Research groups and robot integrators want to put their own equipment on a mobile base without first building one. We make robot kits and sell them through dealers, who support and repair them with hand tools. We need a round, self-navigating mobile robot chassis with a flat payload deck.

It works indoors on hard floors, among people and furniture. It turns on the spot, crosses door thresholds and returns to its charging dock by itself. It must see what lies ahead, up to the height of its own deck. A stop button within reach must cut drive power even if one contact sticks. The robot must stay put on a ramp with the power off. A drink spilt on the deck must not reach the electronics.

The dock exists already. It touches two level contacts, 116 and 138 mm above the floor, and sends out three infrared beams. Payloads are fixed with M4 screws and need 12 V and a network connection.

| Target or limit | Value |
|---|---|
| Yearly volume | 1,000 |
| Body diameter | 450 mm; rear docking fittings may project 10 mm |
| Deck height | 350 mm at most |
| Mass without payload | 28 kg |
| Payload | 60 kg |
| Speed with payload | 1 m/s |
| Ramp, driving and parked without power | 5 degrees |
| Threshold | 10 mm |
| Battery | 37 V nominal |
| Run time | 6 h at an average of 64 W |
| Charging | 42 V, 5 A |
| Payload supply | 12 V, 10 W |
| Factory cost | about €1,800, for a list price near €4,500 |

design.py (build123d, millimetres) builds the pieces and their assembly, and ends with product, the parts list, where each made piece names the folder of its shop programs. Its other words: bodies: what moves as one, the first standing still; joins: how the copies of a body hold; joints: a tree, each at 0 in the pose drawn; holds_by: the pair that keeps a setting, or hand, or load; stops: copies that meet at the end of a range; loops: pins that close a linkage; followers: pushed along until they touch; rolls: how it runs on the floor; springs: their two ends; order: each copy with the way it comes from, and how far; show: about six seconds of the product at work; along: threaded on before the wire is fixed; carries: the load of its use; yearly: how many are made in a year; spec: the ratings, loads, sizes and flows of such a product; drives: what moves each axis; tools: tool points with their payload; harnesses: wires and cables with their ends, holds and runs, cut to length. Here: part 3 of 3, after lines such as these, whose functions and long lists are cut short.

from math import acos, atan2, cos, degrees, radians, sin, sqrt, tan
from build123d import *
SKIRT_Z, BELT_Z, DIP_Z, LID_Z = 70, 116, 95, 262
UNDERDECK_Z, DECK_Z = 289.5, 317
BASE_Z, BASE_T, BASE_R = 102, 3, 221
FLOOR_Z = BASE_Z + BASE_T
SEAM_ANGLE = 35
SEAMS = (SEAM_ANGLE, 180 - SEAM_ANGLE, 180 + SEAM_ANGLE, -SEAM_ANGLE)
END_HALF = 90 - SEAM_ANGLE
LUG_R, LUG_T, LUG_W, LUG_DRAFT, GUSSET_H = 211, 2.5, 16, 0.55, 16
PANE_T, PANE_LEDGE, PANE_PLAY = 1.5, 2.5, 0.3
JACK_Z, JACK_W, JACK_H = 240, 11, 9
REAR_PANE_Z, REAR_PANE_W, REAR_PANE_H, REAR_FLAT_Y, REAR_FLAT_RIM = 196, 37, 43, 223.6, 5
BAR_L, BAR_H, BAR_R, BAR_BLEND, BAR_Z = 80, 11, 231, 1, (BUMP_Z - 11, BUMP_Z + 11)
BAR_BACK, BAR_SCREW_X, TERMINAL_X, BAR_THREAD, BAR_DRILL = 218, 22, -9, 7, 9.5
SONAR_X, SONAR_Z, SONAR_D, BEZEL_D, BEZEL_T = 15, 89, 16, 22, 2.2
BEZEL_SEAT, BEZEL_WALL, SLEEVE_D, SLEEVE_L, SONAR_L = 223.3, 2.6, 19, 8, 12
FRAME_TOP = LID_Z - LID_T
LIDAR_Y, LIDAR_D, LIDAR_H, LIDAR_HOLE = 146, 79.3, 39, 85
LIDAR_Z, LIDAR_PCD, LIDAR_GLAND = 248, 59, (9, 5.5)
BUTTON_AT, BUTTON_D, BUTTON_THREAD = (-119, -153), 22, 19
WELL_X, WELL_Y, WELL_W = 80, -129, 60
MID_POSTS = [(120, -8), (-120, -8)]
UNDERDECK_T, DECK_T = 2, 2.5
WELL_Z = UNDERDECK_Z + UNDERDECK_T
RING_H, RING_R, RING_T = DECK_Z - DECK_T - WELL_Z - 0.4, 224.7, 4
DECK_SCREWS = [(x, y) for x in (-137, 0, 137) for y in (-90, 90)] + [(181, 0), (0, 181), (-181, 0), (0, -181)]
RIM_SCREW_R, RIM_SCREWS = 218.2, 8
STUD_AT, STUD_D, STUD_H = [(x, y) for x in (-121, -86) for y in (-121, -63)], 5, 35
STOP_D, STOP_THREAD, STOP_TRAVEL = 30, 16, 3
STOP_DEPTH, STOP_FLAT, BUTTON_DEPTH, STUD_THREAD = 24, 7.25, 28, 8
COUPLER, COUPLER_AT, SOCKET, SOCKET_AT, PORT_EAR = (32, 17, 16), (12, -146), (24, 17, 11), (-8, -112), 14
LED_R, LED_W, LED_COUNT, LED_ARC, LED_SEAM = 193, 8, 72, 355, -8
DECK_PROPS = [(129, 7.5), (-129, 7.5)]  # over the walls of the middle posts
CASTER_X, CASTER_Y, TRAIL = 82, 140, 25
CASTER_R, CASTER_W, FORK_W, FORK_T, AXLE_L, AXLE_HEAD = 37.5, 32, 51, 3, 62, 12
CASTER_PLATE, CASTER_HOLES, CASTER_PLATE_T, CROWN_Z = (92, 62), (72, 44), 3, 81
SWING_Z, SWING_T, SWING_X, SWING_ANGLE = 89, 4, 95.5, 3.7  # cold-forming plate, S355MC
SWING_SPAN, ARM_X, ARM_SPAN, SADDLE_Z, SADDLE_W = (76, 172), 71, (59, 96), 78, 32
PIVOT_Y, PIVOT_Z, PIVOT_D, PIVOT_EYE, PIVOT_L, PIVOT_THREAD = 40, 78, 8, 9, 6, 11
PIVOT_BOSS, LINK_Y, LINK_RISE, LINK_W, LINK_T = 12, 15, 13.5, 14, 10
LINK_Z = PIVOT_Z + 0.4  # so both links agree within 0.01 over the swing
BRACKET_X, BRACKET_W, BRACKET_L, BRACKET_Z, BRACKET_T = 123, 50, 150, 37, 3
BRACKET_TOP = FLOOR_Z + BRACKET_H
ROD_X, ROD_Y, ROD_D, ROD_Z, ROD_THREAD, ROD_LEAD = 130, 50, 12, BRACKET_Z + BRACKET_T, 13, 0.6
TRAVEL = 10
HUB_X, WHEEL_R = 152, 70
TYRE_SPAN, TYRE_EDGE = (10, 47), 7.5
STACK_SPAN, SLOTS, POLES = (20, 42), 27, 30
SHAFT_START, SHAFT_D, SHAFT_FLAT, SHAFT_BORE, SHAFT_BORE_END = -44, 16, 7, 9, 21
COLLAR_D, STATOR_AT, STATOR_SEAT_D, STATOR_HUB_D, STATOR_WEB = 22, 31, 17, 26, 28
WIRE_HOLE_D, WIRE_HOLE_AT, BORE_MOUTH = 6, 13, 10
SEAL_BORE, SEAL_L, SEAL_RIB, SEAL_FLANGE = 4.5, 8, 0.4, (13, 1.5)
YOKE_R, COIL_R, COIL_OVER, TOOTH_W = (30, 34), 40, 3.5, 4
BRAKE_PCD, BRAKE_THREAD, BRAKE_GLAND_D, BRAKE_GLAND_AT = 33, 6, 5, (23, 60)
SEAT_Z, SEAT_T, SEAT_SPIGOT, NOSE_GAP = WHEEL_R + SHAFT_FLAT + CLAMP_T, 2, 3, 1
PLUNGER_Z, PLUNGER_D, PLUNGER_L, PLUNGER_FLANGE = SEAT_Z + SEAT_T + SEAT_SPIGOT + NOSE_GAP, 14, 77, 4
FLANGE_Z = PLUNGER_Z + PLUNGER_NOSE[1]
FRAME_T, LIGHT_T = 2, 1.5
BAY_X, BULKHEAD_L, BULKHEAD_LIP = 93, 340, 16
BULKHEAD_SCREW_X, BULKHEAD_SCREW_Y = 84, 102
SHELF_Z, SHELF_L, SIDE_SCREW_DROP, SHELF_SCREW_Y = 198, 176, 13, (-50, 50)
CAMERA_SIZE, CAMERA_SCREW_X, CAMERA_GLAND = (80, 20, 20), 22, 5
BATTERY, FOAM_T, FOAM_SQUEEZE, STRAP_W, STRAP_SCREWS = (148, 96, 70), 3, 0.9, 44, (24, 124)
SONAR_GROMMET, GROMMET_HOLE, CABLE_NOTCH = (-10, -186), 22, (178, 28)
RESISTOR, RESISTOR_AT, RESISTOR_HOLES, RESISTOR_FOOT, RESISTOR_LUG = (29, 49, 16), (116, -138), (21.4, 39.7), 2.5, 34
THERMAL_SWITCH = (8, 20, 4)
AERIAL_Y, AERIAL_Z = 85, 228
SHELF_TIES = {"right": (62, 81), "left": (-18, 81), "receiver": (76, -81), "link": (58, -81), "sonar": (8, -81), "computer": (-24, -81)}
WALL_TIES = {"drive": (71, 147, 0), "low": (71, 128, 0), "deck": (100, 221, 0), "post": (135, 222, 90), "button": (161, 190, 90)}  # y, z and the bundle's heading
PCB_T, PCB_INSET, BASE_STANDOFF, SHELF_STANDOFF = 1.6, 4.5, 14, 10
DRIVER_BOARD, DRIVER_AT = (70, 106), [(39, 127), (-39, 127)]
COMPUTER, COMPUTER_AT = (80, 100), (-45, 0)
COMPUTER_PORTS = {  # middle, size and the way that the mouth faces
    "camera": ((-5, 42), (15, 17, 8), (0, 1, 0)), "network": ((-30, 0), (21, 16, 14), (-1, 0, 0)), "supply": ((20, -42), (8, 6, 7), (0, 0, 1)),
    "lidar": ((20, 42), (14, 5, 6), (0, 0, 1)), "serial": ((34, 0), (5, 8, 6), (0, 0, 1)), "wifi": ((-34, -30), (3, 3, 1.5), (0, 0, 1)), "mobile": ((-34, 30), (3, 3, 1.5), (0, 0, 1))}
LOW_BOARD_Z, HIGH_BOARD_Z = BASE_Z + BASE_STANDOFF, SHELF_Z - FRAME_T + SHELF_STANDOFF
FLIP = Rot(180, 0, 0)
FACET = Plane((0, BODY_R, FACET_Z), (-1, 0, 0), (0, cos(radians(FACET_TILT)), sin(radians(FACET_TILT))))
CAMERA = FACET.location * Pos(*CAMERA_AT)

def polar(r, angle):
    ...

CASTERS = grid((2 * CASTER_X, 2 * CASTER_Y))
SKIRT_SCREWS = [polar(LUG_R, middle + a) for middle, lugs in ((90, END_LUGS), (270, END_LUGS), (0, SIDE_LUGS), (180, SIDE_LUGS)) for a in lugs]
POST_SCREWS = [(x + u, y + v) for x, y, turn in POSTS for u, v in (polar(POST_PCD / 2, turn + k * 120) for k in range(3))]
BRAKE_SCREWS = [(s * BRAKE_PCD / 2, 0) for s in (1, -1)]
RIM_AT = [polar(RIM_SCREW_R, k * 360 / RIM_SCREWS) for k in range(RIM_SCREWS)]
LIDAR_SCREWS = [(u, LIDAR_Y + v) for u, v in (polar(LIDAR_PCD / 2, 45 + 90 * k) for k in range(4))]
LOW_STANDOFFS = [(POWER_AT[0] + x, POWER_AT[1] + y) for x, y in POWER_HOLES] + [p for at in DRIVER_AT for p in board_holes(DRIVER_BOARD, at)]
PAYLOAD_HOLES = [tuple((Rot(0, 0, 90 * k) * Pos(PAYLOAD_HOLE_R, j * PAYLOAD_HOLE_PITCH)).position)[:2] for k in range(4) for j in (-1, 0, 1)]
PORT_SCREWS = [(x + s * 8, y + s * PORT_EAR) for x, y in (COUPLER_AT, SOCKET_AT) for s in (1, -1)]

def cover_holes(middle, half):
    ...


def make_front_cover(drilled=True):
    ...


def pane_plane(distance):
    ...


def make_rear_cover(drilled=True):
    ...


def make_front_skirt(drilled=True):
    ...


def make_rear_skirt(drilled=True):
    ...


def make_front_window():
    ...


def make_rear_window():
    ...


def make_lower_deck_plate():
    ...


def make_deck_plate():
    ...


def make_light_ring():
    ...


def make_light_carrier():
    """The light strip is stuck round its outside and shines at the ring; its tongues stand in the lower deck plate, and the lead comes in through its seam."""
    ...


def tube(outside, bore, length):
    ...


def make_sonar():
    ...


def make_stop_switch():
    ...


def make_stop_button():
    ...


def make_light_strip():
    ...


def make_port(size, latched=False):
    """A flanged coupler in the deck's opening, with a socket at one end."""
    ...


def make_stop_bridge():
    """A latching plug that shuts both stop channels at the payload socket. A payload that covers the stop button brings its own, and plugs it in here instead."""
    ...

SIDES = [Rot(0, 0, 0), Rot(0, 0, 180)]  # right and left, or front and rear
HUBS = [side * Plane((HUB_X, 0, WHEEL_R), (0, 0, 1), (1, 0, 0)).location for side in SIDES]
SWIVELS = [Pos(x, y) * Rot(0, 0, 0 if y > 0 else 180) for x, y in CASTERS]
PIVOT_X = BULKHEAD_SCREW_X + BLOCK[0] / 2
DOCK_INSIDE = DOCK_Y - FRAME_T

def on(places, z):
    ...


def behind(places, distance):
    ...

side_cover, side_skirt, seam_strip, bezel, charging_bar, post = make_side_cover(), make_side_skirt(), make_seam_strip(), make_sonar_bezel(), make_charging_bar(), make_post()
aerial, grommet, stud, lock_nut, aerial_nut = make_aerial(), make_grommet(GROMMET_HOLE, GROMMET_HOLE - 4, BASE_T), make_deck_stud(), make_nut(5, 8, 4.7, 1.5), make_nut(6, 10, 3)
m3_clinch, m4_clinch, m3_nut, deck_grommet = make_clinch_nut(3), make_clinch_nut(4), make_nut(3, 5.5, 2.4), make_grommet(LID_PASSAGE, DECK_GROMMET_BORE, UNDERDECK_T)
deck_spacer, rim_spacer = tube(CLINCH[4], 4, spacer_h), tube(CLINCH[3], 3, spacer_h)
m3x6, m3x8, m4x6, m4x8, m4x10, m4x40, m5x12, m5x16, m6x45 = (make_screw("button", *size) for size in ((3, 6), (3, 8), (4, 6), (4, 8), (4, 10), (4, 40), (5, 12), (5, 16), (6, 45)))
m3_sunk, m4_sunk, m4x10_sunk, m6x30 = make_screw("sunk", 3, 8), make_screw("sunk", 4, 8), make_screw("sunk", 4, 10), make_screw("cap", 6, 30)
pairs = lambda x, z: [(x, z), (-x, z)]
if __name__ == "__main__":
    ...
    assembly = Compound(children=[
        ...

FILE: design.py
        Pos(0, 0, UNDERDECK_Z) * make_lower_deck_plate(),  # Lower deck plate-1
        *[p * m4x10 for p in on(POST_SCREWS, WELL_Z)],  # Post screw
        *[p * deck_spacer for p in on(DECK_SCREWS, UNDERDECK_Z)],  # Deck spacer
        *[p * rim_spacer for p in on(RIM_AT, UNDERDECK_Z)],  # Rim spacer
        *[p * rim_spacer for p in on(DECK_PROPS, UNDERDECK_Z)],  # Deck prop
        *[p * stud for p in on(STUD_AT, WELL_Z)],  # Deck stud
        *[p * FLIP * m3_sunk for p in on(STUD_AT, UNDERDECK_Z)],  # Stud screw
        *[p * deck_grommet for p in on(MID_POSTS, UNDERDECK_Z)],  # Deck grommet
        Pos(WELL_X, WELL_Y, WELL_Z) * make_stop_switch(),  # Stop switch-1
        Pos(WELL_X, WELL_Y, WELL_Z) * make_stop_button(),  # Stop button-1
        Pos(WELL_X, WELL_Y, UNDERDECK_Z) * FLIP * tube(STOP_THREAD + 3, STOP_THREAD, 5),  # Stop nut-1
        Pos(*COUPLER_AT, WELL_Z) * make_port(COUPLER),  # Network coupler-1
        Pos(*SOCKET_AT, WELL_Z) * Rot(0, 0, 180) * make_port(SOCKET, latched=True),  # Payload socket-1
        Pos(*SOCKET_AT, WELL_Z) * Rot(0, 0, 180) * make_stop_bridge(),  # Stop bridge-1
        *[p * FLIP * m3_sunk for p in on(PORT_SCREWS, UNDERDECK_Z)],  # Port screw
        *[p * m3_nut for p in on(PORT_SCREWS, WELL_Z + 3)],  # Port nut
        Pos(0, 0, WELL_Z) * Rot(0, 0, LED_SEAM) * make_light_carrier(),  # Light carrier-1
        Pos(0, 0, WELL_Z + RING_H / 2) * Rot(0, 0, LED_SEAM) * make_light_strip(),  # Light strip-1
        Pos(0, 0, WELL_Z) * make_light_ring(),  # Light ring-1
        Pos(0, 0, DECK_Z - DECK_T) * make_deck_plate(),  # Deck plate-1
        *[p * FLIP * m4_clinch for p in on(PAYLOAD_HOLES, DECK_Z - DECK_T)],  # Payload nut
        *[p * m4_sunk for p in on(DECK_SCREWS, DECK_Z)],  # Deck screw
        *[p * m3_sunk for p in on(RIM_AT, DECK_Z)],  # Rim screw
        Location() * make_front_skirt(),  # Front skirt-1
        Location() * make_rear_skirt(),  # Rear skirt-1
        *[side * side_skirt for side in SIDES],  # Side skirt
        *[p * FLIP * m4x8 for p in on(SKIRT_SCREWS, BASE_Z - LUG_T)],  # Skirt screw
        *[p * bezel for p in behind(pairs(SONAR_X, SONAR_Z), BEZEL_SEAT)],  # Sonar bezel
        *[p * make_sonar() for p in behind([(0, SONAR_Z)], BEZEL_SEAT - 1)],  # Sonar
        Location() * make_front_cover(),  # Front cover-1
        FACET.offset(-PANE_T).location * make_front_window(),  # Front window-1
        Location() * make_rear_cover(),  # Rear cover-1
        pane_plane(REAR_FLAT_Y - PANE_T).location * make_rear_window(),  # Rear window-1
        *[side * side_cover for side in SIDES],  # Side cover
        *[p * m3_sunk for middle, half in ((90, END_HALF), (270, END_HALF), (0, SEAM_ANGLE), (180, SEAM_ANGLE)) for p in cover_holes(middle, half)],  # Cover screw
        *[Rot(0, 0, a) * seam_strip for a in SEAMS],  # Seam strip
    ])


UP, DOWN, FORE, AFT, RIGHT, LEFT = [0, 0, 1], [0, 0, -1], [0, 1, 0], [0, -1, 0], [1, 0, 0], [-1, 0, 0]
DRIVES = [("right", 1, 1), ("left", 2, -1)]

# Supply rails
#   VBAT  37 V (30 to 42), 15 A fuse: battery, Battery lead, Power board
#   VDRV  37 V, 3.7 A a wheel and 7 A at peak, a 7.5 A fuse for each: VBAT through MOSFETs and a relay in series, which the stop's two contacts open; Drive supply leads
#   CHG   42 V, 5 A, 7.5 A fuse: charging bars (behind a relay and diodes) or charger socket (behind diodes); Dock and Charger leads
#   +12V  5 A converter on the Power board: computer 1.3 A behind one 3 A fuse; light 0.5 A (1 A fuse), payload 1 A (1.5 A fuse) and all logic 0.3 A behind another
#   +5V   a regulator on the Controller (also for the sonar) and on each Wheel driver; the computer's own 5 V feeds the lidar and the camera
#   +3V3  a regulator on the Controller (also for the Dock receiver) and on each Wheel driver, 0.1 A
# Loads and inputs
#   each hub motor, its Hall sensors and encoder: its Wheel driver, by the Motor harness through the hollow shaft
#   each holding brake: VDRV through a 1 A fuse and a MOSFET on its Wheel driver, by the Motor harness; 0.5 A to lift it, then 0.12 A
#   after a stop, a reset or any loss of power, a relay on each Wheel driver falls back and shorts the phases; the brake's springs then shut it, and hold the robot on a slope
#   brake resistor: a chopper on the Power board, from 45 V on VDRV, behind a 5 A fuse, by the Resistor lead; at 85 C its thermal switch opens both stop channels, and so cuts VDRV
#   stop channels (0.5 A fuse): thermal switch, stop button, then by the Deck lead pins 5-6 and 7-8 of the payload socket, which the Stop bridge or the payload's own stop button shuts
#   charger interlock: a live plug in the charger socket pulls the first stop channel down on the Power board, and so cuts VDRV and shuts the brakes
#   Wheel drivers: Controller, by the CAN leads; Controller: computer, by the Serial lead, and Power board, by the Controller link
#   stop button and power button: Power board, by their leads; sonar and Dock receiver: Controller, by their leads; light and payload socket: Controller, by the Deck lead
#   lidar, depth camera, network coupler and aerials: computer, by their leads


def plug(board, ref, **more):
    return {"board": board, "ref": ref, **more}


def end(copy, by, at, out, row=None, **more):
    return {"on": copy, "by": by, "at": list(at), "out": list(out), **({"row": list(row)} if row else {}), **more}


def port(name, by, row=RIGHT, **more):
    (x, y), size, mouth = COMPUTER_PORTS[name]
    middle = (COMPUTER_AT[0] + x, COMPUTER_AT[1] + y, HIGH_BOARD_Z + PCB_T + size[2] / 2)
    return end("Computer-1", by, [c + m * s / 2 for c, m, s in zip(middle, mouth, size)], mouth, row, **more)


def shelf_tie(name, r):
    return {"tie": "Board shelf-1", "at": [*SHELF_TIES[name], SHELF_Z + r], "along": FORE}


def wall_tie(name, s, t, r, **more):
    """On the bulkhead of side s, fore or aft by t; the bundle's middle lies r inside it."""
    y, z, heading = WALL_TIES[name]
    return {"tie": f"Bulkhead-{1 if s > 0 else 2}", "at": [s * (BAY_X - r), t * y, z], "along": UP if heading else FORE, **more}


def taped(copy, at, along):
    return {"by": "tape", "on": copy, "at": list(at), "along": along}


def sealed(k):
    return {"by": f"Deck grommet-{k}", "at": [*MID_POSTS[k - 1], UNDERDECK_Z + UNDERDECK_T / 2], "along": UP, "after": f"Deck grommet-{k}"}


def wires(size, *rows, ends="ab"):
    """Rows of net, pin, pin, colour and amps."""
    return [[net, f"{ends[0]}.{a}", f"{ends[1]}.{b}", f"{size} {colour}", amps] for net, a, b, colour, amps in rows]


def pin_to_pin(nets, colours, amps):
    return [(net, k, k, colour, amps) for k, (net, colour) in enumerate(zip(nets.split(), colours.split()), 1) if net != "-"]


def lead(name, after, a, b, via, conductors, cover=None, **holds):
    kind = {"cables": [{**conductors, "from": "a", "to": "b"}]} if isinstance(conductors, dict) else {"wires": conductors}
    return {"name": name, "after": after, "ends": {"a": a, "b": b}, "holds": holds, "runs": [{"via": ["a", *via, "b"], **({"cover": cover} if cover else {})}], **kind}


def motor_harness(side, n, s):
    hub, driver, lane = Plane(HUBS[n - 1]), f"Wheel driver-{n}", s * (BULKHEAD_SCREW_X - 1)
    at = lambda r, along: list(hub.from_local_coords((0, r, along)))
    ring, board_x, fitted = STACK_SPAN[0] - COIL_OVER, DRIVER_AT[n - 1][0], "Lower board screw-1"
    gland, bow = (list(hub.from_local_coords(p)) for p in ((*polar(*BRAKE_GLAND_AT), STATOR_WEB), (7, 16, 22)))
    return {"name": f"Motor {side}", "after": f"@{side} stator",
            "ends": {"w": end(f"Stator winding-{n}", "solder", at(YOKE_R[1] - 1, ring + 1.3), -hub.y_dir, UP, pitch=1.6),
                     "h": end(f"Hall board-{n}", "solder", at(-26, ring), hub.z_dir, UP, pitch=1),
                     "b": end(f"Holding brake-{n}", "lead", gland, -hub.z_dir, UP, pitch=1),
                     # the leads are threaded through the shaft and their sleeve together, and get their housings afterwards
                     **{name: plug(driver, ref, after=fitted, fitted_in_place=True) for name, ref in (("p", "J3"), ("s", "J4"), ("k", "J5"))}},
            "holds": {"fork": {"at": at(0, WIRE_HOLE_AT - 6), "along": RIGHT}, "seal": {"by": f"Cable seal-{n}", "at": at(0, SHAFT_START + SEAL_L / 2), "along": RIGHT, "after": f"Cable seal-{n}"},
                      "tie": wall_tie("low", s, 1, 2.6, after=fitted), "split": {"at": [s * 74, 94, 146], "along": RIGHT}},
            "runs": [["w", 47, at(25, 20), at(17, 24), at(9, 22), "fork"], ["h", 45, at(-24, 23), at(-17, 25), at(-9, 22), "fork"], ["b", 40, bow, at(9, 22), "fork"],
                     {"via": ["fork", 48, "seal", 150, [s * 90, -1, 77], [lane, -1, FLOOR_Z], [lane, 22, 134], "tie", 37, "split"], "cover": "sleeve"},
                     ["split", 60, [board_x + 2 + s * 8, 102, 152], "p"], ["split", 55, [board_x + s * 6, 84, 144], "s"], ["split", *([38, [62, 92, 143]] if s > 0 else [80, [-30, 92, 150]]), "k"]],
            "wires": wires("AWG20 PTFE", *pin_to_pin("U W V", "yellow blue green", 4), ends="wp")
            + wires("AWG28 PTFE", *pin_to_pin("+5V GND HALL_U HALL_V HALL_W ENC_A ENC_B", "red black yellow green blue white grey", 0.05), ends="hs")
            + wires("AWG26 PTFE", *pin_to_pin("BRAKE_PLUS BRAKE_MINUS", "orange brown", 0.5), ends="bk")}


def drive_leads(side, n, s):
    driver, x = f"Wheel driver-{n}", DRIVER_AT[n - 1][0]
    can = wires("AWG24", *pin_to_pin("GND +12V_AUX", "black red", 0.1)) + wires("AWG26", *pin_to_pin("- - CANH CANL" + " GND>SIDE" * (s < 0), "- - yellow green white", 0.05))
    return [lead(f"Drive supply {side}", "Lower board screw-1", plug(POWER, f"J{n + 1}"), plug(driver, "J1"),
                 [80, [s * 68, -104, 156], [s * 86, -92, 150], "aft", 145, "fore", 95 if s > 0 else 135, [s * 86, 96, 154], [x + 22 + s * 12, 114, 166]],
                 wires("AWG18 silicone", *pin_to_pin(f"GND VDRV_{side.upper()}>VDRV", "black red", 4)), aft=wall_tie("drive", s, -1, 2.2), fore=wall_tie("drive", s, 1, 2.2)),
            lead(f"CAN {side}", "Shelf screw-4", plug(CONTROL, f"J{n + 1}", keyed="marked R and L"), plug(driver, "J2"),
                 [*([65, [62, 54, 228]] if s > 0 else [100, [25, 48, 232], [-12, 60, 208]]), "tie", 145, [x - 4, 148, 178]], can, "twisted", tie=shelf_tie(side, 1.7))]


POWER, CONTROL = "Power board-1", "Controller-1"
TOP_BUILT, TOP_ON = "Post foot screw-1", "Upright screw-1"  # the top is wired on the bench, and plugged in through the open sides
CAMERA_LEAD = (CAMERA * Pos(CAMERA_SIZE[0] / 2 + CAMERA_GLAND, 0, CAMERA_SIZE[2] / 2)).position
STRIP_END = LED_SEAM + 180 - LED_ARC / 2
HARNESSES = [
    *[harness for drive in DRIVES for harness in (motor_harness(*drive), *drive_leads(*drive))],
    {"name": "Dock lead", "after": "Dock screw-1",
     "ends": {"a": plug(POWER, "J4"), **{pole: end(f"Terminal screw-{k}", "ring M3", (TERMINAL_X, -BAR_BACK, z), RIGHT, FORE) for pole, k, z in zip(("minus", "plus"), (1, 2), BAR_Z)}},
     "runs": [["a", 88, [22, -174, 146], [22, -202, 122], "minus"], ["a", 82, [14, -176, 154], [19, -205, 141], "plus"]],
     "wires": [["DOCK", "a.1", "plus.1", "AWG18 silicone red", 5], ["GND", "a.2", "minus.1", "AWG18 silicone black", 5]]},
    lead("Charger lead", "Dock screw-1", plug(POWER, "J5"), end("Charger socket-1", "solder", (0, 6 - DOCK_INSIDE, JACK_Z), FORE, RIGHT, pitch=5),
         [140, [-8, -165, 210]], wires("AWG18 silicone", ("JACK", 1, 1, "red", 5), ("GND", 3, 2, "black", 5))),
    lead("Controller link", "Shelf screw-4", plug(CONTROL, "J1"), plug(POWER, "J8"), [65, [58, -56, 230], "tie", 105, [50, -114, 180]],
         wires("AWG24", *pin_to_pin("+12V_AUX GND", "yellow black", 1.8))
         + wires("AWG26", *pin_to_pin("- - DRIVE_EN CHG_EN STOP_OK VBAT_SENSE DOCK_SENSE", "- - green blue white grey brown", 0.01)), tie=shelf_tie("link", 1.9)),
    lead("Computer supply", "Shelf screw-4", port("supply", "JST XH 2"), plug(POWER, "J7"), [65, [-24, -54, 228], "tie", 100, [-22, -104, 180]],
         wires("AWG22", *pin_to_pin("+12V_PC GND", "yellow black", 1.3)), tie=shelf_tie("computer", 1.6)),
    lead("Serial lead", "Shelf screw-4", plug(CONTROL, "J4"), port("serial", "JST PH 3", FORE), [55, [5, 0, 234]], wires("AWG26", *pin_to_pin("GND PC_TX PC_RX", "black white green", 0.01))),
    *[lead(f"Aerial lead {name}", "Aerial nut-1", port(name, "U.FL", exit=[0, s, 0]), end(f"Aerial-{k}", "lead", (8 - BAY_X - FRAME_T, s * AERIAL_Y, AERIAL_Z), RIGHT),
           [70, [-79, s * 52, 215], [-73, s * 76, 228]], {"kind": "coax", "d": 1.13}) for name, k, s in (("wifi", 1, -1), ("mobile", 2, 1))],
    lead("Receiver lead", "Shelf screw-4", plug(CONTROL, "J8"), plug("Dock receiver-1", "J1"), [95, [72, -42, 238], [77, -62, 215], "tie", 148, [62, -132, 198], [12, -168, 188]],
         wires("AWG26", *pin_to_pin("+3V3 GND IR_LEFT IR_MIDDLE IR_RIGHT", "red black white green blue", 0.01)), tie=shelf_tie("receiver", 1.4)),
    lead("Sonar lead", "Skirt screw-1", plug(CONTROL, "J7"), end("Sonar-1", "JST PH 4", (0, SONAR_L + PCB_T + 7 - BEZEL_SEAT, SONAR_Z), FORE, RIGHT),
         [90, [22, -40, 232], [10, -60, 215], "tie", 148, [-30, -180, 194], "tape", 105, [-24, -194, 132], [*SONAR_GROMMET, FLOOR_Z], [-4, -187, 91]],
         wires("AWG26", *pin_to_pin("+5V TRIG ECHO GND", "red white green black", 0.02)), tie=shelf_tie("sonar", 1.3), tape=taped("Dock bracket-1", (-38, 1.2 - DOCK_INSIDE, 165), UP)),
    lead("Camera lead", "Beam screw-4", port("camera", "USB-A"), end("Depth camera-1", "lead", CAMERA_LEAD, LEFT), [100, "tape", 60], {"kind": "USB cable", "d": 3.5, "amps": 0.4},
         tape=taped("Sensor bridge-1", (-68, 160, LIDAR_Z - FRAME_T - 1.9), FORE)),
    lead("Lidar lead", "Beam screw-4", port("lidar", "JST PH 6"), end("Lidar-1", "lead", (-LIDAR_D / 2 - LIDAR_GLAND[0], LIDAR_Y, LIDAR_Z + LIDAR_GLAND[1]), LEFT, FORE, pitch=0.9),
         [150, [-30, 56, 230], [-56, 94, 232], [-62, 110, 252], [-64, 134, 253]],
         wires("AWG28", *pin_to_pin("+5V_LIDAR GND", "red black", 0.45), *pin_to_pin("- - LIDAR_RX LIDAR_TX LIDAR_PPS LIDAR_REC", "- - white green yellow blue", 0.01))),
    lead("Button lead", TOP_ON, end("Power button-1", "lead", (*BUTTON_AT, LID_Z - BUTTON_DEPTH), DOWN, FORE, pitch=4), plug(POWER, "J6"), [55, "tie", 100, [-101, -150, 168], [-88, -140, 158], [-68, -143, 145]],
         wires("AWG26", ("BUTTON", 1, 1, "brown", 0.01), ("ENABLE", 2, 3, "white", 0.01)), tie=wall_tie("button", -1, -1, -FRAME_T - 1.1)),
    lead("Stop lead", TOP_ON, end("Stop switch-1", "lead", (WELL_X, WELL_Y, WELL_Z - STOP_DEPTH), DOWN, FORE, pitch=3), plug(POWER, "J9"), [50, "tie", 115],
         wires("AWG24", *pin_to_pin("STOP_IN STOP_DECK COIL_DECK STOP_FEED", "red orange blue yellow", 0.05)), tie=wall_tie("post", 1, -1, 1.9)),
    {"name": "Deck lead", "after": TOP_BUILT,
     "ends": {"l": end("Light strip-1", "lead", (*polar(LED_R + 0.5, STRIP_END), WELL_Z + RING_H / 2), (*polar(1, STRIP_END - 90), 0), UP, pitch=3),
              "p": end("Payload socket-1", "Micro-Fit 2x4", (SOCKET_AT[0] + SOCKET[0] / 2, SOCKET_AT[1], WELL_Z + SOCKET[2] / 2), RIGHT, FORE),
              "c": plug(CONTROL, "J5", after=TOP_ON), "s": plug(POWER, "J11", after=TOP_ON)},
     "holds": {"light": taped("Lower deck plate-1", (152, -16, WELL_Z + 1), RIGHT), "payload": taped("Lower deck plate-1", (70, -60, WELL_Z + 1.8), FORE), "seal": sealed(1),
               "split": {"at": [*MID_POSTS[0], FRAME_TOP - 8], "along": UP}, "tie": wall_tie("deck", 1, -1, -FRAME_T - 1.3, after=TOP_ON)},
     "runs": [["l", 55, [187, -27, 302], "light", 50, [128, -10, 305], "seal"], ["p", 90, "payload", 90, [108, -14, 307], "seal"], ["seal", 41, "split"],
              ["split", 68, [104, -6, 236], [86, -4, 234], "c"], ["split", 115, [112, -30, 226], "tie", 116, [98, -120, 208], [84, -118, 180], "s"]],
     "wires": wires("AWG26", *pin_to_pin("+12V_LIGHT LIGHT", "red black", 0.5), ends="lc")
     + wires("AWG26", ("+12V_USER", 1, 3, "yellow", 1), ("GND", 2, 4, "black", 1), ("USER_TX", 3, 5, "white", 0.01), ("USER_RX", 4, 6, "green", 0.01), ends="pc")
     + wires("AWG26", ("STOP_DECK", 5, 1, "orange", 0.05), ("STOP_OUT", 6, 2, "brown", 0.05), ("STOP_COIL", 7, 3, "grey", 0.05), ("COIL_DECK", 8, 4, "blue", 0.05), ends="ps")},
    lead("Network lead", TOP_BUILT, end("Network coupler-1", "RJ45", (COUPLER_AT[0] - COUPLER[0] / 2, COUPLER_AT[1], WELL_Z + COUPLER[2] / 2), LEFT, FORE), port("network", "RJ45", FORE, after=TOP_ON),
         [95, [-56, -132, 298], "tape", 120, [-76, -30, 304], [-104, -14, 311], "seal", 115, [*MID_POSTS[1], FRAME_TOP], [-132, -4, 232]], {"kind": "Cat6 black", "d": 3.8},
         tape=taped("Lower deck plate-1", (-64, -80, WELL_Z + 2), FORE), seal=sealed(2)),
    {"name": "Resistor lead", "after": "Lower board screw-1",
     "ends": {"a": plug(POWER, "J10"), **{lug: end("Brake resistor-1", "solder", (RESISTOR_AT[0], RESISTOR_AT[1] + s * RESISTOR_LUG, FLOOR_Z + RESISTOR[2] / 2 + 2), UP) for lug, s in (("fore", 1), ("aft", -1))},
              "switch": end("Thermal switch-1", "lead", (RESISTOR_AT[0], RESISTOR_AT[1] + THERMAL_SWITCH[1] / 2, FLOOR_Z + RESISTOR[2] + THERMAL_SWITCH[2] / 2), FORE, RIGHT, pitch=3)},
     "holds": {"tie": wall_tie("low", 1, -1, 1.9)},
     "runs": [["a", 95, [56, -62, 156], [78, -54, 144], [88, -56, 130], "tie"], ["tie", 65, [96, -92, 133], [110, -102, 133], "fore"], ["tie", 125, [96, -94, 133], [114, -156, 138], "aft"],
              ["tie", 70, [96, -94, 129], [112, -113, 126], "switch"]],
     "wires": [["VDUMP", "a.4", "fore.1", "AWG18 PTFE red", 2], ["DUMP", "a.1", "aft.1", "AWG18 PTFE blue", 2],
               ["STOP_SUPPLY", "a.2", "switch.1", "AWG22 PTFE white", 0.05], ["STOP_FEED", "a.3", "switch.2", "AWG22 PTFE white", 0.05]]},
    # long enough to be plugged in through the hatch while the pack lies beside it
    lead("Battery lead", "Tray screw-1", end("Battery-1", "lead", (55, 30, BASE_Z + BATTERY[2]), UP, FORE, pitch=5), plug(POWER, "J1"), [205, [38, 24, 188], [-30, -20, 186], [-45, -56, 184]],
         wires("AWG14 silicone", *pin_to_pin("GND BAT", "black red", 9))),
]

FRAMES = [("front", 1, 1), ("rear", 2, -1)]
CASTER_NAMES = ["front right", "rear right", "front left", "rear left"]
STEEL, FRAME_STEEL, ALLOY = "mild steel S235", "structural steel S355", "aluminium 6061-T6"
ANODISED, BLACK, WHITE, GREY = "black anodised", "#1b1b1c paint", "#f4f4f4 plastic", "#7d868c plastic"
STATOR = "frameless outer-rotor hub motor kit 36 V 100 W, 5 N m, 27 slots, 30 poles, with accessory flange, open-collector Hall and encoder board"
CASTER = "low-build swivel plate castor 75 x 32, 89 high, double ball race, PU tread, 50 kg"
BRAKE = "aluminium-housed resistor 10 ohm 50 W with thermal cut-out switch, normally closed, 85 C"
HOLDING_BRAKE = "spring-applied power-off holding brake 4 N m, 67 x 21, hollow, 36 V 15 W to lift and 10 V to hold, disc with a 36 mm hexagon bore"
STOP = "emergency stop switch 16 mm, latching, 2 NC, 24 V 3 A, IP65"


def made(name, material, finish):
    return {name: {"folder": name.lower().replace(" ", "_"), "material": material, "finish": finish}}


def bought(name, what, finish, material, grams, *threads):
    return {name: {"bought": what, "finish": finish, "material": material, "grams": grams, **({"threads": list(threads)} if threads else {})}}


def standard(what, *names, finish="blackened steel"):
    return {name: {"bought": what, "finish": finish} for name in names}


def thread(male, d, pitch, start, end, at=(0, 0)):
    return {"male": male, "d": d, "pitch": pitch, "from": [*at, start], "to": [*at, end]}


def copies(name, last, first=1):
    return [f"{name}-{k}" for k in range(first, last + 1)]


def put(names, way=None, travel=40):
    return {"put": [names] if isinstance(names, str) else names, **({"from": list(way), "travel": travel} if way else {})}


def group(name, steps, way, travel):
    return [{"group": name, "steps": steps}, put("@" + name, way, travel)]


def drive_steps(side, n, s):
    """Each bearing is pressed into its housing by its outer ring and slides onto the shaft. The motor is clamped in its carriage; the upper bracket presses the soft spring down, with 75 N."""
    out, inward = [s, 0, 0], [-s, 0, 0]
    one = lambda *names: [f"{name}-{n}" for name in names]
    two = lambda name: copies(name, 2 * n, 2 * n - 1)
    rotor = [put(one("Motor drum")), put(one("Tyre"), out, 60), put(one("Drum bearing inner ring", "Drum bearing outer ring"), inward, 60), put(one("Magnet ring"), inward, 50)]
    cover = [put(one("Motor cover")), put(one("Cover bearing inner ring", "Cover bearing outer ring"), out, 20), put(one("Encoder ring"), out, 20)]
    stator = [put(one("Stator", "Stator winding", "Hall board")), put(one("Holding brake", "Brake disc"), out, 30), put(two("Brake screw with thread lock"), inward, 25)]
    # the brake is lifted from a bench supply while the rotor goes on, so that its disc finds the hexagon
    motor = [put(one("Motor shaft")), put(one("Stator key"), UP, 10), *group(side + " stator", stator, out, 50), put(one("Cable seal"), inward, 15),
             *group(side + " rotor", rotor, out, 120), *group(side + " motor cover", cover, inward, 70), put(copies("Motor screw", 6 * n, 6 * n - 5), inward, 15)]
    sleeve = lambda k: [put(f"Bushing sleeve-{k}"), put(f"Ball bushing-{k}", DOWN), put(f"Bushing spacer-{k}", UP, 70), put(f"Ball bushing-{k + 4}", UP)]
    slide = [put(one("Carriage")), *[step for k in (2 * n - 1, 2 * n) for step in group(f"sleeve {k}", sleeve(k), UP, 110)], *group(side + " motor", motor, UP, 160),
             *group(side + " clamp", [put(one("Shaft clamp")), put(one("Guide pin"), UP, 20)], UP, 80), put(copies("Clamp screw", 4 * n, 4 * n - 3), UP)]
    module = [put(one("Drive bracket")), put(two("Guide rod"), UP, 80), put(two("Rod screw"), DOWN, 20), put(two("Droop pad"), UP, 140), *group(side + " carriage", slide, UP, 180)]
    upper = [put(f"Drive bracket-{n + 2}"), put(two("Bump stop"), DOWN, 70), put(one("Load spring"), DOWN, 80), put(one("Plunger"), DOWN, 100), put(one("Plunger clip"), LEFT, 20)]
    return [*group(side + " drive", module, DOWN, 180), put(copies("Bracket bolt", 4 * n, 4 * n - 3), DOWN, 25), put(one("Spring seat"), UP, 85), put(one("Spring"), UP, 85),
            *group(side + " upper bracket", upper, UP, 85), put(copies("Rod screw", 2 * n + 4, 2 * n + 3), UP, 20), put(copies("Bracket nut", 4 * n, 4 * n - 3), UP, 20)]

def frame_steps(name, n, s):
    """The frame gets its casters and pivot blocks on the bench."""
    eight = lambda piece: copies(piece, 8 * n, 8 * n - 7)
    pivots = [step for k, x in ((2 * n - 1, s), (2 * n, -s)) for step in (put([f"Pivot bush-{k}", f"Pivot bush-{k + 4}"], [-x, 0, 0], 10), put(f"Pivot block-{k}", [-x, 0, 0], 10), put(f"Pivot screw-{k}", [x, 0, 0], 25))]
    return group(name + " casters", [put(f"Caster frame-{n}"), put(eight("Caster stud") + copies("Frame pad", 2 * n, 2 * n - 1), UP, 20), *pivots,
                                     *[put([f"Caster plate-{k}", f"Caster fork-{k}", f"Caster wheel-{k}"], DOWN) for k in (n, n + 2)], put(eight("Caster nut"), DOWN, 15)], DOWN, 60)


def link_screws(n):
    return [f"Pivot screw-{k}" for k in ((5, 8), (7, 6))[n - 1]]


def upright_nuts(k):
    """The nuts of one upright, each set with the side that it is pressed in from."""
    return [(copies("Upright nut", 2 * k, 2 * k - 1), UP), ([f"Upright nut-{8 + k}"], DOWN), (copies("Cover nut", 4 * k, 4 * k - 3), [*polar(-1, SEAMS[k - 1]), 0])]


def top_steps():
    """Deck, posts, lid and uprights go on and come off as one unit."""
    uprights = [step for k in range(1, 5) for step in group(f"upright {k}", [put(f"Upright-{k}"), *[put(nuts, way, 10) for nuts, way in upright_nuts(k)]], DOWN, 40)]
    lid = [put("Lid-1"), put("Lidar seal-1", DOWN, 10), put("Power button-1", UP), put("Button nut-1", DOWN), *uprights, put(copies("Lid screw", 4), UP, 15)]
    return [put("Lower deck plate-1"), put(copies("Deck spacer", 10) + copies("Rim spacer", RIM_SCREWS) + copies("Deck prop", 2), DOWN),
            *group("light", [put("Light carrier-1"), put("Light strip-1", UP)], UP, 40), put("Light ring-1", UP),
            put(["Network coupler-1", "Payload socket-1", *copies("Deck stud", 4)], UP), put(copies("Port screw", 4) + copies("Stud screw", 4), DOWN, 15), put(copies("Port nut", 4), UP), put("Stop bridge-1", LEFT, 15),
            put(copies("Post", 5), DOWN), put(copies("Post screw", 15), UP, 15), put(["Stop switch-1", "Stop button-1"], UP, 60), put("Stop nut-1", DOWN),
            *group("lid", lid, DOWN, 60), put(copies("Post foot screw", 15), DOWN, 15), put(copies("Deck grommet", 2), UP),
            *group("deck", [put("Deck plate-1"), put(copies("Payload nut", 12), DOWN, 10)], UP, 40), put(copies("Deck screw", 10) + copies("Rim screw", RIM_SCREWS), UP, 15)]


def drive_joins(n):
    pairs = [("Stator", "Motor shaft", "press"), ("Stator key", "Motor shaft", "press"), ("Cover bearing outer ring", "Motor cover", "press"), ("Drum bearing outer ring", "Motor drum", "press"),
             ("Magnet ring", "Motor drum", "glue"), ("Tyre", "Motor drum", "overmould"), ("Encoder ring", "Motor cover", "glue"), ("Cable seal", "Motor shaft", "press"), ("Guide pin", "Shaft clamp", "press")]
    bonded = lambda k: [(f"Bushing sleeve-{k}", f"Carriage-{n}"), (f"Ball bushing-{k}", f"Bushing sleeve-{k}"), (f"Ball bushing-{k + 4}", f"Bushing sleeve-{k}"),
                        (f"Bump stop-{k}", f"Drive bracket-{n + 2}"), (f"Droop pad-{k}", f"Drive bracket-{n}")]
    return [[f"{a}-{n}", f"{b}-{n}", how] for a, b, how in pairs] + [[a, b, "glue"] for k in (2 * n - 1, 2 * n) for a, b in bonded(k)]


def trailing(heading):
    """The swivel angles at which the casters trail: 0 running forward, 180 reversing."""
    return {f"{name} swivel": (heading + 180 * (y > 0)) % 360 for name, (x, y) in zip(CASTER_NAMES, CASTERS)}


product = {
    "name": "Round mobile robot chassis",
    "yearly": 1000,
    "pieces": {
        **made("Base plate", STEEL, BLACK), **made("Upright", STEEL, BLACK), **made("Bulkhead", STEEL, BLACK), **made("Drive bracket", STEEL, BLACK),
        **made("Board shelf", "aluminium 5052-H32", "aluminium"), **made("Sensor bridge", STEEL, BLACK), **made("Dock bracket", STEEL, BLACK),
        **made("Battery tray", "aluminium 5052-H32", "aluminium"), **made("Battery strap", "aluminium 5052-H32", "aluminium"), **made("Battery pad", "foam", "black foam"),
        **made("Guide rod", "hardened shaft steel", "steel"), **made("Carriage", ALLOY, ANODISED), **made("Shaft clamp", ALLOY, ANODISED), **made("Spring", "spring steel", "blackened steel"),
        **made("Bump stop", "rubber NR", "black rubber"), **made("Droop pad", "rubber NR", "black rubber"), **made("Spring seat", "acetal (POM)", "black plastic"),
        **made("Load spring", "spring steel", "blackened steel"), **made("Caster spring", "spring steel", "blackened steel"), **made("Caster frame", FRAME_STEEL, BLACK),
        **made("Pivot block", ALLOY, ANODISED), **made("Spring guide", STEEL, "zinc steel"), **made("Frame pad", "rubber NR", "black rubber"),
        **made("Frame link", ALLOY, ANODISED), **made("Bushing sleeve", ALLOY, ANODISED), **made("Bushing spacer", ALLOY, "aluminium"), **made("Light carrier", "aluminium 5052-H32", ANODISED),
        **made("Plunger", "acetal (POM)", "black plastic"), **made("Lid beam", STEEL, "zinc steel"), **made("Lidar seal", "rubber EPDM", "black rubber"),
        **made("Motor shaft", "steel C45", "blackened steel"), **made("Motor drum", "aluminium A380", "#333335 paint"), **made("Motor cover", "aluminium A380", "#333335 paint"),
        **made("Tyre", "rubber NR", "black rubber"),
        **made("Lid", STEEL, BLACK), **made("Post", ALLOY, ANODISED), **made("Lower deck plate", ALLOY, BLACK), **made("Deck plate", ALLOY, BLACK), **made("Light ring", "acrylic", "#b0f6ff plastic"),
        **made("Front cover", "ABS", WHITE), **made("Rear cover", "ABS", WHITE), **made("Side cover", "ABS", WHITE), **made("Seam strip", "ABS", WHITE),
        **made("Front skirt", "ABS", GREY), **made("Rear skirt", "ABS", GREY), **made("Side skirt", "ABS", GREY), **made("Sonar bezel", "TPE", "#e9e9e6 plastic"),
        **made("Front window", "acrylic", "#1c1c1e plastic"), **made("Rear window", "acrylic", "#3a3a3c plastic"),
        **made("Contact carrier", "PC-ABS V0", "black plastic"), **made("Charging bar", "brass C360", "copper"),
        **made("Power board", "FR4", "green"), **made("Wheel driver", "FR4", "green"), **made("Controller", "FR4", "green"), **made("Dock receiver", "FR4", "green"),
        **bought("Caster plate", CASTER, BLACK, "steel", 150), **bought("Caster fork", CASTER, BLACK, "steel", 170), **bought("Caster wheel", CASTER, "black rubber", "polyurethane", 130),
        **bought("Stator", STATOR, "steel", "electrical steel", 480), **bought("Stator winding", STATOR, "copper", "copper", 210),
        **bought("Hall board", STATOR, "green plastic", "FR4", 6), **bought("Magnet ring", STATOR, "steel", "steel", 420),
        **bought("Holding brake", HOLDING_BRAKE, "zinc steel", "steel", 270, *[thread(False, 4, 0.7, STATOR_AT, STATOR_AT + BRAKE_THREAD, p) for p in BRAKE_SCREWS]),
        **bought("Brake disc", HOLDING_BRAKE, "blackened steel", "steel", 25),
        **bought("Encoder ring", "magnetic code ring 44 x 56 x 2, 32 pole pairs, read as 4096 counts", "dark grey plastic", "ferrite", 7),
        **bought("Cable seal", "split flanged sealing bush with two ribs, for a 9 mm bore and a 4.6 mm cable", "black rubber", "rubber", 0.5),
        **bought("Pivot bush", "flanged polymer plain bush 8 x 10 x 5", "dark grey plastic", "PA6", 0.3), **bought("Guide washer", "mudguard washer 6.4 x 25 x 1.5", "blackened steel", "steel", 5.4),
        **bought("Pivot screw", "socket shoulder screw 8 x 6, M6", "blackened steel", "steel", 10, thread(True, 6, 1, 0, -PIVOT_THREAD)),
        **bought("Brake resistor", BRAKE, "aluminium", "aluminium", 32), **bought("Thermal switch", BRAKE, "steel", "steel", 2),
        **bought("Stator key", "parallel key DIN 6885 A 5x5x10", "steel", "steel", 2),
        **bought("Ball bushing", "linear ball bushing LM12UU 12 x 21 x 30, 590 N static", "steel", "steel", 42),
        **bought("Battery", "lithium-ion battery pack 10S4P 37 V 12 Ah with 20 A protection board and thermistor", "#1f66c4 plastic", "cells", 2200),
        **bought("Computer", "single-board navigation computer 12 V 15 W with heat sink, Wi-Fi and 4G", "#1d5c3a plastic", "FR4", 190),
        **bought("Lidar", "time-of-flight lidar 905 nm 10 Hz, 5 V 2.2 W", "#101012 plastic", "PC", 200, *[thread(False, 3, 0.5, 0, 5, (x, y - LIDAR_Y)) for x, y in LIDAR_SCREWS]),
        **bought("Depth camera", "USB depth camera 80 x 20 x 20, 5 V 2 W", "black plastic", "aluminium", 45, *[thread(False, 3, 0.5, 0, 5, (s * CAMERA_SCREW_X, 0)) for s in (1, -1)]),
        **bought("Sonar", "ultrasonic ranging module 40 kHz, two 16 mm transducers, 5 V 0.1 W", "#dcdcdc paint", "aluminium", 12),
        **bought("Charger socket", "flanged DC socket 5.5 x 2.1, 48 V 5 A", "#c9c9c9 plastic", "PBT", 5),
        **bought("Power button", "latching push switch 19 mm, 48 V 1 A, IP65", "#e6e6e6 paint", "aluminium", 18, thread(True, BUTTON_THREAD, 1, 0, -12)),
        **bought("Button nut", "panel nut M19x1", "zinc steel", "brass", 4, thread(False, BUTTON_THREAD, 1, 0, 3)),
        **bought("Stop switch", STOP, "black plastic", "PA6", 12, thread(True, STOP_THREAD, 1, 0, -10)), **bought("Stop button", STOP, "#c4161c plastic", "PA6", 6),
        **bought("Stop nut", "slotted ring nut M16x1", "black plastic", "PA6", 0.5, thread(False, STOP_THREAD, 1, 0, 5)),
        **bought("Light strip", "top-emitting LED strip 8 mm x 1.2 m, 72 LEDs, ice blue, 12 V 6 W, IP65, self-adhesive", "white plastic", "polyimide", 25),
        **bought("Network coupler", "flanged RJ45 coupler", "black plastic", "ABS", 10), **bought("Payload socket", "flanged Micro-Fit 2x4 coupler 12 V 5 A", "black plastic", "PA6", 7),
        **bought("Stop bridge", "Micro-Fit 2x4 jumper plug with latch, pins 5-6 and 7-8 linked", "black plastic", "PA6", 2.5),
        **bought("Aerial", "stub aerial for Wi-Fi and 4G, M6 panel mount", "black plastic", "ABS", 9, thread(True, 6, 0.75, 0, -8)),
        **bought("Grommet", "rubber grommet 22 x 18 for 3 mm sheet", "black rubber", "rubber", 2), **bought("Deck grommet", "split sealing grommet 20 x 3.7 for 2 mm sheet", "black rubber", "rubber", 2.5),
        **bought("Deck stud", "round spacer M3 female-female 5 x 35", "blackened steel", "steel", 5, thread(False, 3, 0.5, 0, STUD_THREAD), thread(False, 3, 0.5, STUD_H, STUD_H - STUD_THREAD)),
        **standard("BEARING 6003", "Cover bearing inner ring", "Cover bearing outer ring", finish="steel"), **standard("BEARING 6001", "Drum bearing inner ring", "Drum bearing outer ring", finish="steel"),
        **standard("STANDOFF M3x14", "Base standoff", "Dock standoff", finish="zinc steel"), **standard("STANDOFF M3x10", "Shelf standoff", finish="zinc steel"),
        **standard("STANDOFF M4x25", "Deck spacer"), **standard("STANDOFF M3x25", "Rim spacer", "Deck prop"), **standard("ISO2338 8x40", "Guide pin", finish="steel"),
        **standard("CLINCH M4", "Base nut", "Tray nut", "Shelf nut", "Bridge nut", "Wing nut", "Upright nut", "Block nut", "Beam nut", "Payload nut"), **standard("CLINCH M3", "Dock nut", "Cover nut"),
        **standard("CLINCH M6", "Guide nut"), **standard("STUD M6x16", "Caster stud"), **standard("STUD M3x10", "Resistor stud"), **standard("DIN6799 9", "Plunger clip"),
        # screws without a lock nut have a locking patch on their thread, which the standard's name leaves out
        **standard("ISO7380 M3x8", "Motor screw", "Bar screw", "Carrier screw", "Socket screw"),
        **standard("ISO7380 M3x6", "Lower board screw", "Upper board screw", "Lidar screw", "Camera screw", "Receiver screw", "Terminal screw"),
        **standard("ISO7380 M4x8", "Bulkhead screw", "Shelf screw", "Bridge screw", "Beam screw", "Dock screw", "Upright screw", "Skirt screw", "Tray screw", "Brake screw with thread lock"),
        **standard("ISO7380 M4x6", "Strap screw"),
        **standard("ISO7380 M5x12", "Rod screw"), **standard("ISO7380 M5x16", "Bracket bolt"), **standard("ISO7380 M4x40", "Block screw"), **standard("ISO7380 M6x45", "Guide screw"),
        **standard("ISO10642 M3x8", "Rim screw", "Cover screw", "Stud screw", "Port screw"), **standard("ISO10642 M4x8", "Lid screw", "Deck screw"),
        **standard("ISO7380 M4x10", "Post screw"), **standard("ISO10642 M4x10", "Post foot screw"), **standard("ISO4762 M6x30", "Clamp screw"), **standard("ISO7040 M5", "Bracket nut"),
        **standard("ISO7040 M6", "Caster nut"), **standard("ISO4032 M3", "Port nut", "Resistor nut"), **standard("ISO4035 M6x0.75", "Aerial nut"),
    },
    "bodies": {
        "chassis": ["Base plate-1"],
        **{f"{side} carriage": [f"{name}-{n}" for name in ("Carriage", "Shaft clamp", "Guide pin", "Spring seat", "Motor shaft", "Cable seal", "Stator key", "Stator", "Stator winding", "Hall board",
                                                           "Holding brake", "Cover bearing inner ring", "Drum bearing inner ring")]
           + [c for name in ("Bushing sleeve", "Bushing spacer", "Ball bushing") for c in copies(name, 2 * n, 2 * n - 1)] + copies("Ball bushing", 2 * n + 4, 2 * n + 3)
           + copies("Clamp screw", 4 * n, 4 * n - 3) + copies("Brake screw with thread lock", 2 * n, 2 * n - 1) for side, n, s in DRIVES},
        **{f"{side} plunger": [f"Plunger-{n}", f"Plunger clip-{n}"] for side, n, s in DRIVES},
        **{f"{side} rotor": [f"{name}-{n}" for name in ("Motor drum", "Magnet ring", "Tyre", "Motor cover", "Encoder ring", "Brake disc", "Cover bearing outer ring", "Drum bearing outer ring")]
           + copies("Motor screw", 6 * n, 6 * n - 5) for side, n, s in DRIVES},
        **{f"{name} frame": [f"Caster frame-{n}", f"Caster plate-{n}", f"Caster plate-{n + 2}", *copies("Pivot bush", 2 * n + 4, 2 * n + 3)]
           + [c for piece, count in (("Caster stud", 8), ("Caster nut", 8), ("Frame pad", 2), ("Pivot bush", 2)) for c in copies(piece, count * n, count * (n - 1) + 1)] for name, n, s in FRAMES},
        **{f"{side} link": [f"Frame link-{n}", *link_screws(n)] for side, n, s in DRIVES},
        **{f"{name} fork": [f"Caster fork-{k}"] for k, name in enumerate(CASTER_NAMES, 1)},
        **{f"{name} caster": [f"Caster wheel-{k}"] for k, name in enumerate(CASTER_NAMES, 1)},
        "stop button": ["Stop button-1"],
    },
    "joins": [
        *drive_joins(1), *drive_joins(2),
        # self-clinching nuts, studs and standoffs go in before the sheet is coated, and hold by an undercut that the sheet flows into
        *[[c, plate, "press"] for name, count, plate in (("Base standoff", len(LOW_STANDOFFS), "Base plate-1"), ("Shelf standoff", 8, "Board shelf-1"), ("Dock standoff", 4, "Dock bracket-1"),
                                                         ("Deck spacer", 10, "Lower deck plate-1"), ("Rim spacer", RIM_SCREWS, "Lower deck plate-1"), ("Base nut", 22, "Base plate-1"),
                                                         ("Tray nut", 4, "Battery tray-1"), ("Shelf nut", 4, "Board shelf-1"), ("Bridge nut", 4, "Sensor bridge-1"), ("Wing nut", 2, "Dock bracket-1"),
                                                         ("Dock nut", 4, "Dock bracket-1"), ("Beam nut", 4, "Lid beam-1"), ("Payload nut", 12, "Deck plate-1"), ("Guide nut", 2, "Base plate-1"),
                                                         ("Resistor stud", 2, "Base plate-1"), ("Deck prop", 2, "Lower deck plate-1")) for c in copies(name, count)],
        *[[c, f"{other}-{1 + k // count}", how] for name, count, other, how in (("Block nut", 4, "Bulkhead", "press"), ("Caster stud", 8, "Caster frame", "press"), ("Pivot bush", 2, "Caster frame", "press"),
                                                                                 ("Frame pad", 2, "Caster frame", "glue")) for k, c in enumerate(copies(name, 2 * count))],
        *[[c, f"Caster frame-{n}", "press"] for name, n, s in FRAMES for c in copies("Pivot bush", 2 * n + 4, 2 * n + 3)], *[[f"Plunger clip-{k}", f"Plunger-{k}", "snap"] for k in (1, 2)],
        *[[c, f"Upright-{k}", "press"] for k in range(1, 5) for nuts, way in upright_nuts(k) for c in nuts],
        *[[f"Seam strip-{k}", f"Upright-{k}", "snap"] for k in range(1, 5)],
        *[[f"Sonar bezel-{k}", other, how] for k in (1, 2) for other, how in (("Rear skirt-1", "snap"), ("Sonar-1", "press"))],
        ["Grommet-1", "Base plate-1", "snap"], *[[c, "Lower deck plate-1", "snap"] for c in copies("Deck grommet", 2)],
        ["Light ring-1", "Lower deck plate-1", "glue"], ["Light carrier-1", "Lower deck plate-1", "glue"], ["Lidar seal-1", "Lid-1", "glue"], ["Stop bridge-1", "Payload socket-1", "snap"],
        ["Front window-1", "Front cover-1", "glue"], ["Rear window-1", "Rear cover-1", "glue"], ["Light strip-1", "Light carrier-1", "glue"], ["Battery pad-1", "Battery strap-1", "glue"],
    ],
    "joints": [  # the suspension's lower half is used only where the floor falls away under a wheel
        *[{"name": f"{side} suspension", "type": "slide", "on": "chassis", "moves": f"{side} carriage", "at": [s * ROD_X, 0, WHEEL_R], "axis": UP, "range": [-TRAVEL, TRAVEL]} for side, n, s in DRIVES],
        *[{"name": f"{side} load stage", "type": "slide", "on": "chassis", "moves": f"{side} plunger", "at": [s * ROD_X, 0, BRACKET_TOP], "axis": UP, "range": [0, TRAVEL - NOSE_GAP]} for side, n, s in DRIVES],
        *[{"name": f"{side} wheel", "type": "hinge", "on": f"{side} carriage", "moves": f"{side} rotor", "at": [s * (HUB_X + sum(TYRE_SPAN) / 2), 0, WHEEL_R], "axis": RIGHT} for side, n, s in DRIVES],
        *[{"name": f"{name} swing", "type": "hinge", "on": "chassis", "moves": f"{name} frame", "at": [0, s * PIVOT_Y, PIVOT_Z], "axis": [s, 0, 0], "range": [0, SWING_ANGLE]} for name, n, s in FRAMES],
        *[{"name": f"{side} link pin", "type": "hinge", "on": "front frame" if s > 0 else "rear frame", "moves": f"{side} link", "at": [s * PIVOT_X, s * LINK_Y, LINK_Z + LINK_RISE], "axis": RIGHT} for side, n, s in DRIVES],
        *[{"name": f"{name} swivel", "type": "hinge", "on": "front frame" if y > 0 else "rear frame", "moves": f"{name} fork", "at": [x, y, CROWN_Z], "axis": UP} for name, (x, y) in zip(CASTER_NAMES, CASTERS)],
        *[{"name": f"{name} roll", "type": "hinge", "on": f"{name} fork", "moves": f"{name} caster", "at": (p * Pos(0, TRAIL, CASTER_R)).position, "axis": RIGHT} for name, p in zip(CASTER_NAMES, SWIVELS)],
        {"name": "stop", "type": "slide", "on": "chassis", "moves": "stop button", "at": [WELL_X, WELL_Y, DECK_Z], "axis": DOWN, "range": [0, STOP_TRAVEL], "holds_by": ["Stop switch-1", "Stop button-1"]},
    ],
    "loops": [{"between": [f"{side} link", "rear frame" if s > 0 else "front frame"], "at": [s * PIVOT_X, -s * LINK_Y, LINK_Z - LINK_RISE], "axis": RIGHT} for side, n, s in DRIVES],
    "stops": [stop for side, n, s in DRIVES for stop in ({"joint": f"{side} suspension", "at": TRAVEL, "between": [f"Bushing sleeve-{2 * n}", f"Bump stop-{2 * n}"]},
                                                         {"joint": f"{side} suspension", "at": -TRAVEL, "between": [f"Carriage-{n}", f"Droop pad-{2 * n}"]},
                                                         {"joint": f"{side} load stage", "at": 0, "between": [f"Plunger clip-{n}", f"Drive bracket-{n + 2}"]})]
    + [stop for name, n, s in FRAMES for stop in ({"joint": f"{name} swing", "at": 0, "between": [f"Caster frame-{n}", f"Droop pad-{n + 4}"]},
                                                  {"joint": f"{name} swing", "at": SWING_ANGLE, "between": [f"Frame pad-{2 * n}", "Base plate-1"]})],
    "followers": [{"joint": f"{side} load stage", "between": [f"Plunger-{n}", f"Spring seat-{n}"], "toward": -1} for side, n, s in DRIVES],
    "springs": [{"copy": f"Spring-{n}", "from": [f"{side} carriage", [s * ROD_X, 0, SEAT_Z + SEAT_T]], "to": [f"{side} plunger", [s * ROD_X, 0, FLANGE_Z]]} for side, n, s in DRIVES]
    + [{"copy": f"Load spring-{n}", "from": [f"{side} plunger", [s * ROD_X, 0, FLANGE_Z + PLUNGER_FLANGE]], "to": ["chassis", [s * ROD_X, 0, BRACKET_TOP - BRACKET_T]]} for side, n, s in DRIVES]
    + [{"copy": f"Caster spring-{n}", "from": [f"{name} frame", [0, s * CASTER_Y, SADDLE_Z]], "to": ["chassis", [0, s * CASTER_Y, BASE_Z]]} for name, n, s in FRAMES],
    "drives": [{"joint": f"{side} wheel", "by": [f"Stator-{n}", f"Magnet ring-{n}"], "rated": 5, "peak": 12, "speed": 1080, "brake": True} for side, n, s in DRIVES],
    "tools": [{"on": "Deck plate-1", "at": [0, 0, DECK_Z], "payload_kg": 60}],
    "carries": [{"on": ["Deck plate-1"], "newtons": 590}],
    "rolls": {"along": FORE, "wheels": [[f"{side} wheel", f"Tyre-{n}"] for side, n, s in DRIVES] + [[f"{name} roll", f"Caster wheel-{k}"] for k, name in enumerate(CASTER_NAMES, 1)]},
    "harnesses": HARNESSES,
    "order": [
        put("Base plate-1"), put(copies("Base standoff", len(LOW_STANDOFFS)), DOWN, 20), put(copies("Base nut", 16), UP, 10), put(copies("Base nut", 22, 17), DOWN, 10),
        put(copies("Guide nut", 2), UP, 10), put(copies("Resistor stud", 2), DOWN, 15), put("Grommet-1", UP, 15), put(["Brake resistor-1", "Thermal switch-1"], UP), put(copies("Resistor nut", 2), UP, 20),
        *[step for side, n, s in DRIVES for step in group(side + " bulkhead", [put(f"Bulkhead-{n}"), put(copies("Block nut", 4 * n, 4 * n - 3), UP, 10)], UP, 80)], put(copies("Bulkhead screw", 4), UP, 15),
        put(copies("Spring guide", 2) + copies("Caster spring", 2), DOWN), *frame_steps(*FRAMES[0]), *frame_steps(*FRAMES[1]),
        put(copies("Block screw", 8), DOWN, 50), put(copies("Droop pad", 6, 5), DOWN, 10), put(copies("Guide washer", 2), DOWN, 10), put(copies("Guide screw", 2), DOWN, 45),
        *[step for side, n, s in DRIVES for step in (put(f"Frame link-{n}", DOWN, 60), put(link_screws(n), [s, 0, 0], 25))],
        *drive_steps(*DRIVES[0]), *drive_steps(*DRIVES[1]),
        put(["Power board-1", *copies("Wheel driver", 2)], UP, 60), put(copies("Lower board screw", len(LOW_STANDOFFS)), UP, 15),
        *group("dock", [put("Dock bracket-1"), put(copies("Dock standoff", 4), AFT, 20), put(copies("Dock nut", 2), FORE, 10), put(copies("Dock nut", 4, 3), AFT, 10),
                        put("Wing nut-1", LEFT, 10), put("Wing nut-2", RIGHT, 10), put("Dock receiver-1", FORE), put(copies("Receiver screw", 4), FORE, 15),
                        # the Dock lead's rings go under the terminal screws here, before the lead is laid
                        *group("contacts", [put("Contact carrier-1"), put(copies("Charging bar", 2), AFT, 15), put(copies("Bar screw", 4) + copies("Terminal screw", 2), FORE, 15)], AFT, 20),
                        put(copies("Carrier screw", 2), AFT, 15), put("Charger socket-1", FORE), put(copies("Socket screw", 2), FORE, 15)], UP, 160),
        put(copies("Dock screw", 2), UP, 15), put("Dock screw-3", RIGHT, 15), put("Dock screw-4", LEFT, 15),
        *group("shelf", [put("Board shelf-1"), put(copies("Shelf standoff", 8), DOWN, 20), put(copies("Shelf nut", 2), LEFT, 10), put(copies("Shelf nut", 4, 3), RIGHT, 10),
                         put(["Controller-1", "Computer-1"], UP), put(copies("Upper board screw", 8), UP, 15)], UP, 100),
        put(copies("Shelf screw", 2), RIGHT, 15), put(copies("Shelf screw", 4, 3), LEFT, 15),
        put(copies("Aerial", 2), LEFT, 15), put(copies("Aerial nut", 2), RIGHT, 15),
        *group("sensors", [put("Sensor bridge-1"), put(copies("Bridge nut", 2), LEFT, 10), put(copies("Bridge nut", 4, 3), RIGHT, 10),
                           put("Depth camera-1", Plane(CAMERA).z_dir, 20), put(copies("Camera screw", 2), -Plane(CAMERA).z_dir, 15), put("Lidar-1", UP), put(copies("Lidar screw", 4), DOWN, 15)], UP, 60),
        put(copies("Bridge screw", 2), RIGHT, 15), put(copies("Bridge screw", 4, 3), LEFT, 15),
        *group("beam", [put("Lid beam-1"), put(copies("Beam nut", 2), LEFT, 10), put(copies("Beam nut", 4, 3), RIGHT, 10)], UP, 40), put(copies("Beam screw", 2), RIGHT, 15), put(copies("Beam screw", 4, 3), LEFT, 15),
        *group("rear skirt", [put("Rear skirt-1"), put(copies("Sonar bezel", 2), AFT, 15), put("Sonar-1", FORE)], AFT, 60), put("Front skirt-1", FORE, 60),
        put("Side skirt-1", RIGHT, 60), put("Side skirt-2", LEFT, 60), put(copies("Skirt screw", 12), DOWN, 15),
        *group("top", top_steps(), UP, 180), put(copies("Upright screw", 8), DOWN, 15),
        *group("pack", [put("Battery tray-1"), put(copies("Tray nut", 4), DOWN, 10), put("Battery-1", UP),
                        *group("strap", [put("Battery strap-1"), put("Battery pad-1", DOWN, 80)], UP, 80), put(copies("Strap screw", 4), UP, 15)], DOWN, 90), put(copies("Tray screw", 4), DOWN, 15),
        *group("front cover", [put("Front cover-1"), put("Front window-1", FORE, 15)], FORE, 110), *group("rear cover", [put("Rear cover-1"), put("Rear window-1", AFT, 15)], AFT, 110),
        put("Side cover-1", RIGHT, 60), put("Side cover-2", LEFT, 60),
        *[put([f"Cover screw-{k + j}" for k in firsts for j in (0, 1)], [*polar(1, a), 0], 15) for a, firsts in zip(SEAMS, ((1, 11), (3, 13), (5, 15), (7, 9)))],
        *[put(f"Seam strip-{k}", [*polar(1, a), 0], 15) for k, a in enumerate(SEAMS, 1)],
    ],
    "show": [
        {"light": True, "seconds": 0.4},
        {"move": {"roll": 80, **trailing(0)}, "seconds": 1},
        {"move": {"roll": 190, "front swing": SWING_ANGLE}, "seconds": 0.4, "steady": True},
        {"move": {"roll": 280, "front swing": 0, "right suspension": TRAVEL}, "seconds": 0.35, "steady": True},
        {"move": {"roll": 370, "right suspension": 0, "left suspension": TRAVEL}, "seconds": 0.35, "steady": True},
        {"move": {"roll": 470, "left suspension": 0, "front swing": SWING_ANGLE}, "seconds": 0.4, "steady": True},
        {"move": {"roll": 520, "front swing": 0}, "seconds": 0.4},
        {"move": {"roll": 440, **trailing(180)}, "seconds": 1},
        {"move": {"roll": 0}, "seconds": 1.5},
        {"move": {"stop": STOP_TRAVEL}, "seconds": 0.3},
    ],
    "spec": {"size": [450, None, None], "grams": 28000, "volts": 37, "watts": 64, "run_hours": 6},
}
